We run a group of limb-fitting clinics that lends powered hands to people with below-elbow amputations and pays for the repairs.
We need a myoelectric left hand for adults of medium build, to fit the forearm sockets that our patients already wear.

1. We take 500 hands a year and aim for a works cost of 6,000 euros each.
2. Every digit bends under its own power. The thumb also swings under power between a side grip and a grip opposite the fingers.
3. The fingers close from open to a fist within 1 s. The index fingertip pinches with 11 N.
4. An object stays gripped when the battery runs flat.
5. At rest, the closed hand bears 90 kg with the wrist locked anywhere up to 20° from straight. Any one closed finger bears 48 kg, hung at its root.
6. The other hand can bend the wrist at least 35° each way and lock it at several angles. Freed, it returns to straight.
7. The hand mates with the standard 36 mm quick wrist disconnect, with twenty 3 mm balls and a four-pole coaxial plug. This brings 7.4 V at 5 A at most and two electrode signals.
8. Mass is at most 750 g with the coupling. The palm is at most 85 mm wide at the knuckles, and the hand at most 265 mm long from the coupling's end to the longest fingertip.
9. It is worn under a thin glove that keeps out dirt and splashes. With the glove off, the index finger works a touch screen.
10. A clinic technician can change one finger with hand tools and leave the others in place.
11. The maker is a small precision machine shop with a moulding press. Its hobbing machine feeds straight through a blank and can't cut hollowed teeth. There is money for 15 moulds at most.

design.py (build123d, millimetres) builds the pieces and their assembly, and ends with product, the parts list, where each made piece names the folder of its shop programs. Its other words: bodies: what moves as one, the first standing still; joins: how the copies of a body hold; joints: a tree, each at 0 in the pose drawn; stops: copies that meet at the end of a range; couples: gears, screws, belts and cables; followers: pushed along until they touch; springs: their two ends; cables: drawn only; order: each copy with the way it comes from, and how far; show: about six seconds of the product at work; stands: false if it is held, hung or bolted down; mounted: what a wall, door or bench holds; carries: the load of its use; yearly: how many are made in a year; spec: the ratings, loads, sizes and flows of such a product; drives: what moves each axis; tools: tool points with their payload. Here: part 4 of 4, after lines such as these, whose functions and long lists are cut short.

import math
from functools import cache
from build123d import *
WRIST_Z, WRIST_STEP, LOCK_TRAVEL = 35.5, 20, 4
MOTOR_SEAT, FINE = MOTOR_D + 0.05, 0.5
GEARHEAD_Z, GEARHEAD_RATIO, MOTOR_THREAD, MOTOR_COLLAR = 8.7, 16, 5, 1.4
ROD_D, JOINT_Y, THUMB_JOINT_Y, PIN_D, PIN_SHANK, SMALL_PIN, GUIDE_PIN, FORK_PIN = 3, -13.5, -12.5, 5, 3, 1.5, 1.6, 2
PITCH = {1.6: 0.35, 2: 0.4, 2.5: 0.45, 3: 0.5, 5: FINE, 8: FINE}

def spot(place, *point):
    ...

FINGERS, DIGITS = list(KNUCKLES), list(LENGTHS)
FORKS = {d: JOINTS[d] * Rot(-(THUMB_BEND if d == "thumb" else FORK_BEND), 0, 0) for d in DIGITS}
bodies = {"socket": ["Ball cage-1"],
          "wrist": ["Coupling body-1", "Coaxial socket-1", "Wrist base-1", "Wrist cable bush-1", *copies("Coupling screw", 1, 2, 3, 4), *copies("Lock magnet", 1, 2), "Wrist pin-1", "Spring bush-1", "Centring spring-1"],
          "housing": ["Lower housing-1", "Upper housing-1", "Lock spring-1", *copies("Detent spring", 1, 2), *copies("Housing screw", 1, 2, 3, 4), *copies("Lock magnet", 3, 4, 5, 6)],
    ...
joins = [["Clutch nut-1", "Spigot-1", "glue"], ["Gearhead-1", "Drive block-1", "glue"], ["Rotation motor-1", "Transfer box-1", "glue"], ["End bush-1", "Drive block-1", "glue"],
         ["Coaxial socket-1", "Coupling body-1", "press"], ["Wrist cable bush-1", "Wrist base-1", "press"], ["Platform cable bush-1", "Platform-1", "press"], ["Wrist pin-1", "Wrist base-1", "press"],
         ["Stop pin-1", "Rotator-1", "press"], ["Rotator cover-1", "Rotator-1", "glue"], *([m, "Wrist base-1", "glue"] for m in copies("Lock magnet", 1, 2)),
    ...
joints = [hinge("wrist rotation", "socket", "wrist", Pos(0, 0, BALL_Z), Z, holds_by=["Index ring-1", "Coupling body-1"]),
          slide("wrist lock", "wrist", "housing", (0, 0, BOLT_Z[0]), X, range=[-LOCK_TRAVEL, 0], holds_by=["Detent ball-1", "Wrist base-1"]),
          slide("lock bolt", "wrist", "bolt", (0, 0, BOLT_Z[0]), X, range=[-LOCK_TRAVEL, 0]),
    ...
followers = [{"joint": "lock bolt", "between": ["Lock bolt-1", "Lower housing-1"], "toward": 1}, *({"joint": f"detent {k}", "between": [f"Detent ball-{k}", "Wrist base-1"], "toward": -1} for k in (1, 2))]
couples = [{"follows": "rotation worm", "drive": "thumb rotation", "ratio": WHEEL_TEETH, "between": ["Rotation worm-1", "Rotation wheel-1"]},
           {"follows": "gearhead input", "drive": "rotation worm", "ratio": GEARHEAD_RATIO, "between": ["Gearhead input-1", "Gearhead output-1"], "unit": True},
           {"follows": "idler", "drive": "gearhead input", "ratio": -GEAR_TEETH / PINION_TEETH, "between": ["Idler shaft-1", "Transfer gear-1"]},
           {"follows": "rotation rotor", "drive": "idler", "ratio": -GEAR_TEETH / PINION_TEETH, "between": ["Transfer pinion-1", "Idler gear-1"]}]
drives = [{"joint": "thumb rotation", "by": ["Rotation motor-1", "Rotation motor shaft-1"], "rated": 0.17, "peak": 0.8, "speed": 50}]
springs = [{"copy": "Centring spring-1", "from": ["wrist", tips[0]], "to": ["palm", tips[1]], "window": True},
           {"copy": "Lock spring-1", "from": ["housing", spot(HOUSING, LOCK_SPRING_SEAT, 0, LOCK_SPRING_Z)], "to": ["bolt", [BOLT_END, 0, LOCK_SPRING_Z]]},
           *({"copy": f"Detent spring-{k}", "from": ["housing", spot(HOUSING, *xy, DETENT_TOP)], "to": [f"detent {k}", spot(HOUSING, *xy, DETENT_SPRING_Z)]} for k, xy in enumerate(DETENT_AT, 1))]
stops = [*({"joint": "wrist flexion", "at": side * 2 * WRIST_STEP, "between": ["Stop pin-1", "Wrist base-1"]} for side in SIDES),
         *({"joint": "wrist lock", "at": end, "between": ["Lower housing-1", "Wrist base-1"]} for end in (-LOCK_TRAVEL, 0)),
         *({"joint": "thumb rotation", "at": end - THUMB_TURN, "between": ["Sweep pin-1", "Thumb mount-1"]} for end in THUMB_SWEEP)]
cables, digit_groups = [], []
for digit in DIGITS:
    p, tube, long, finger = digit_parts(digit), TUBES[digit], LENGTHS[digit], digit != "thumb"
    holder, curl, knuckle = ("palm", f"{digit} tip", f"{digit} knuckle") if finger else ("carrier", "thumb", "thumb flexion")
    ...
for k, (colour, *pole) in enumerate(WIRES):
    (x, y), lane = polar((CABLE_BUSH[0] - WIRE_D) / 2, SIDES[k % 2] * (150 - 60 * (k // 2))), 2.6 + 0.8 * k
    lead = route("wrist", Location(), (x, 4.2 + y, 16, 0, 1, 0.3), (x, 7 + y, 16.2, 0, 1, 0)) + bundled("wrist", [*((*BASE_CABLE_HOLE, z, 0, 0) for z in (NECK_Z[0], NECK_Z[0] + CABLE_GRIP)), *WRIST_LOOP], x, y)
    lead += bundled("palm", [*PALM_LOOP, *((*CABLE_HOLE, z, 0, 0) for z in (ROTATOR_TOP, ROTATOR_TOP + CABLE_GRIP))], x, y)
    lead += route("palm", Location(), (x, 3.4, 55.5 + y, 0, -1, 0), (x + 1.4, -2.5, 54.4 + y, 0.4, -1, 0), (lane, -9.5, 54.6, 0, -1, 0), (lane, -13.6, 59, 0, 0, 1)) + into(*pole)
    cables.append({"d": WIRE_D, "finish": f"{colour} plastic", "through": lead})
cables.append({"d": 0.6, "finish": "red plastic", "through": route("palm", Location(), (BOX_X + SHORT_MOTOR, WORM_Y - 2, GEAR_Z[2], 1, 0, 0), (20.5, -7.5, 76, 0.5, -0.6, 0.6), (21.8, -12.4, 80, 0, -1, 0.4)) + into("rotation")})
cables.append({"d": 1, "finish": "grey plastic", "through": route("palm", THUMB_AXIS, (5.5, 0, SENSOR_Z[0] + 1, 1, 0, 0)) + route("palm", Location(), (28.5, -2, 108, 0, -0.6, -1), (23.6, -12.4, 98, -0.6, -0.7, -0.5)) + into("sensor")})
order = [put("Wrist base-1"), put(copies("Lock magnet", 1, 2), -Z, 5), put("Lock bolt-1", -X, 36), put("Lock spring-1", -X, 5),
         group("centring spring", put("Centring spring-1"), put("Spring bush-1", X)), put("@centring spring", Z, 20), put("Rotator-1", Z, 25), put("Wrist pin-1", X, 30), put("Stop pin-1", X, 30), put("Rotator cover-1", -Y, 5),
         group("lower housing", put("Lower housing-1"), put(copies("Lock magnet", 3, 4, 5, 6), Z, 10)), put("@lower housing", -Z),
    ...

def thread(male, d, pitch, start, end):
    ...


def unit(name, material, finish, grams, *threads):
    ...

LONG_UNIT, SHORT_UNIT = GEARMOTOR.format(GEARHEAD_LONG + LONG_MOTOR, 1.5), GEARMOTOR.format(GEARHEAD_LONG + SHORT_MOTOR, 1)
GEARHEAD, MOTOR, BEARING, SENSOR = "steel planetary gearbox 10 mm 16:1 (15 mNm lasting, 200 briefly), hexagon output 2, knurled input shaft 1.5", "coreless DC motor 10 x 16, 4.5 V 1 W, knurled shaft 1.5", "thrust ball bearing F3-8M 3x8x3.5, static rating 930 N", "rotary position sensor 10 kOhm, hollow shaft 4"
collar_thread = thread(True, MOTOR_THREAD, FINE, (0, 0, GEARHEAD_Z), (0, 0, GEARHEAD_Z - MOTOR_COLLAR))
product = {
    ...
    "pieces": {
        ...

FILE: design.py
        "Short gearmotor": unit(SHORT_UNIT, "steel", "steel", 13), "Short gearmotor shaft": unit(SHORT_UNIT, "steel", "steel", 0.3),
        "Gearhead": unit(GEARHEAD, "steel", "steel", 6.3, collar_thread), "Gearhead output": unit(GEARHEAD, "steel", "steel", 0.3), "Gearhead input": unit(GEARHEAD, "steel", "steel", 0.2),
        "Rotation motor": unit(MOTOR, "steel", "steel", 6.3, thread(True, MOTOR_THREAD, FINE, (0, 0, 0), (0, 0, MOTOR_COLLAR))), "Rotation motor shaft": unit(MOTOR, "steel", "steel", 0.2),
        "Bearing outer ring": unit(BEARING, "steel", "steel", 0.3), "Bearing inner ring": unit(BEARING, "steel", "steel", 0.55), "Worm nut": {"bought": "ISO4035 M3"},
        "Angle sensor": unit(SENSOR, "plastic", "black plastic", 0.3), "Angle sensor rotor": unit(SENSOR, "plastic", "white plastic", 0.05),
        "Motor socket": unit("Pico-EZmate socket and keyed plug, 2 poles, 2.5 A", "plastic", "white plastic", 0.05), "Sensor socket": unit("Pico-EZmate socket and keyed plug, 3 poles, 2.5 A", "plastic", "white plastic", 0.06),
        "Power socket": unit("Pico-EZmate socket and keyed plug, 4 poles, 2.5 A a pole", "plastic", "white plastic", 0.08), "Signal socket": unit("Pico-EZmate socket and keyed plug, 2 poles, 2.5 A", "plastic", "white plastic", 0.05),
        **{name: unit("slit rubber strain-relief grommet 7.4 x 4, bore 2.2", "rubber NBR", "black rubber", 0.19) for name in ("Wrist cable bush", "Platform cable bush")},
        "Bumper": unit("push-in rubber bumper 3.4", "rubber", "black rubber", 0.02), "Lock magnet": {"bought": "MAGNET 3x1"}, "Detent ball": {"bought": "BALL 4"},
        "Spring bush": unit("plain bearing bush 5x7, cut to 12.8", "bronze", "bronze", 1.8),
        "Friction washer": unit("friction washer 5.1x10x0.5", "bronze", "bronze", 0.25), "Disc spring": unit("disc spring DIN 2093 10x5.2x0.5", "spring steel", "blackened steel", 0.2), "Clutch nut": {"bought": "ISO4035 M5"},
        "Fork pin": unit("round head grooved pin ISO 8746 2x16", "steel", "blackened steel", 0.45), "Fold pin": unit("round head grooved pin ISO 8746 1.6x4", "steel", "blackened steel", 0.09),
        "Cord pin": unit("grooved pin ISO 8740 2x14", "stainless steel", "stainless steel", 0.34),
        "Wrist pin": {"bought": "ISO2338 5x28"}, "Stop pin": {"bought": "ISO2338 3x28"}, "Top pin": {"bought": "ISO2338 4x10"}, "Sweep pin": {"bought": "ISO2338 2x6"}, "Knuckle rod": {"bought": "ISO2338 3x12"},
        **{name: unit(f"spring pin ISO 8752 1.5x{long}", "stainless steel", "stainless steel", 0.01 * long) for name, long in (("Spring pin", 12), ("Tang pin", 8))},
        "Guide pin": unit("slotted pan screw M1.6x8 with plain shank", "stainless steel", "stainless steel", 0.15, thread(True, GUIDE_PIN, PITCH[GUIDE_PIN], (0, 0, -6), (0, 0, -8))),
        "Cover screw": unit("six-lobe pan screw ISO 14583 M2x5", "stainless steel", "stainless steel", 0.25, thread(True, 2, 0.4, (0, 0, 0), (0, 0, -5))),
        "Cross screw": unit("six-lobe pan screw ISO 14583 M2x12", "stainless steel", "stainless steel", 0.4, thread(True, 2, 0.4, (0, 0, 0), (0, 0, -12))),

        "Lid screw": unit("six-lobe countersunk screw M1.6x5", "stainless steel", "stainless steel", 0.08, thread(True, 1.6, 0.35, (0, 0, -1), (0, 0, -5))),
        "Thumb screw": unit("six-lobe countersunk thread-forming screw for plastics 2x6", "stainless steel", "stainless steel", 0.17, thread(True, 2, -0.63, (0, 0, -1.24), (0, 0, -6))),
        "Wrist screw": {"bought": "ISO4762 M3x5"}, "Coupling screw": {"bought": "ISO4762 M3x8"}, "Chassis screw": {"bought": "ISO10642 M2.5x6"}, "Housing screw": {"bought": "TAPPING 2.2x9.5"},
        "Block screw": {"bought": "ISO4762 M2x6"}, "Foot screw": {"bought": "ISO4762 M2.5x12"}, "Pinch screw": {"bought": "ISO4762 M2x8", "finish": "blackened steel"},
        "Seat screw": {"bought": "ISO7380 M3x8"}, "Thumb base screw": {"bought": "ISO7380 M3x10"}},
    "bodies": bodies, "joins": joins, "joints": joints, "couples": couples, "followers": followers, "drives": drives, "springs": springs, "cables": cables, "order": order, "stops": stops,
    # The hand bears 90 kg at rest, hooked 12 mm before the wrist's axis; a fingertip pinches with 11 N at stall.
    "tools": [{"on": "Chassis-1", "at": [0, 12, 150], "payload_kg": 90}, {"on": "Index tip-1", "at": spot(FORKS["index"], 0, 5, 42), "payload_kg": 1.1}],
    # The static limits pull along the open fingers, as here, or hang on the roots of the closed ones, 13 mm from the knuckle: see the loads in spec.
    "carries": [{"on": ["Long tube-1", "Long tube-2", "Short tube-1", "Short tube-2"], "newtons": 880, "way": [0, 0, 1]}, {"on": ["Long tube-2"], "newtons": 470, "way": [0, 0, 1]}],
    "stands": False, "mounted": ["Ball cage-1", "Race ring-1"],
    "show": [{"move": {"thumb flexion": -48, "thumb rotation": 42}, "seconds": 0.9},
             {"move": {**{f"{f} knuckle": 50 for f in FINGERS}, "thumb flexion": -34}, "seconds": 0.7},
             {"move": {**{f"{f} knuckle": 0 for f in FINGERS}, "thumb flexion": -48, "wrist lock": -LOCK_TRAVEL}, "seconds": 0.6},
             {"move": {"wrist flexion": 40, "wrist rotation": -60, "thumb rotation": -34}, "seconds": 1},
             {"move": {**{f"{f} knuckle": 85 for f in FINGERS}, "index knuckle": 35, "wrist flexion": -20}, "seconds": 0.9},
             {"move": {"thumb flexion": 14.3}, "seconds": 0.6}, {"move": {"thumb flexion": 0}, "seconds": 0.3},
             {"move": {**{f"{f} knuckle": 0 for f in FINGERS}, "thumb rotation": 0, "wrist flexion": 0, "wrist rotation": 0}, "seconds": 1}, {"move": {"wrist lock": 0}, "seconds": 0.3}],
    # 470 N on a closed finger's root are 6.1 N m: 555 N on the sector's teeth (790 MPa at the root, if one alone carries) and on the thrust bearing, rated 930 N.
    # 880 N on the hand, locked at its first notch, are 44 N m: 1750 N on each tooth of the bolt. Wrist screws and foot screws are of class 12.9.
    "spec": {"grams": 658, "volts": 7.4, "watts": 37, "loads": [{"joint": "middle knuckle", "newton_metres": 6.1}, {"joint": "wrist flexion", "newton_metres": 44}]},
}
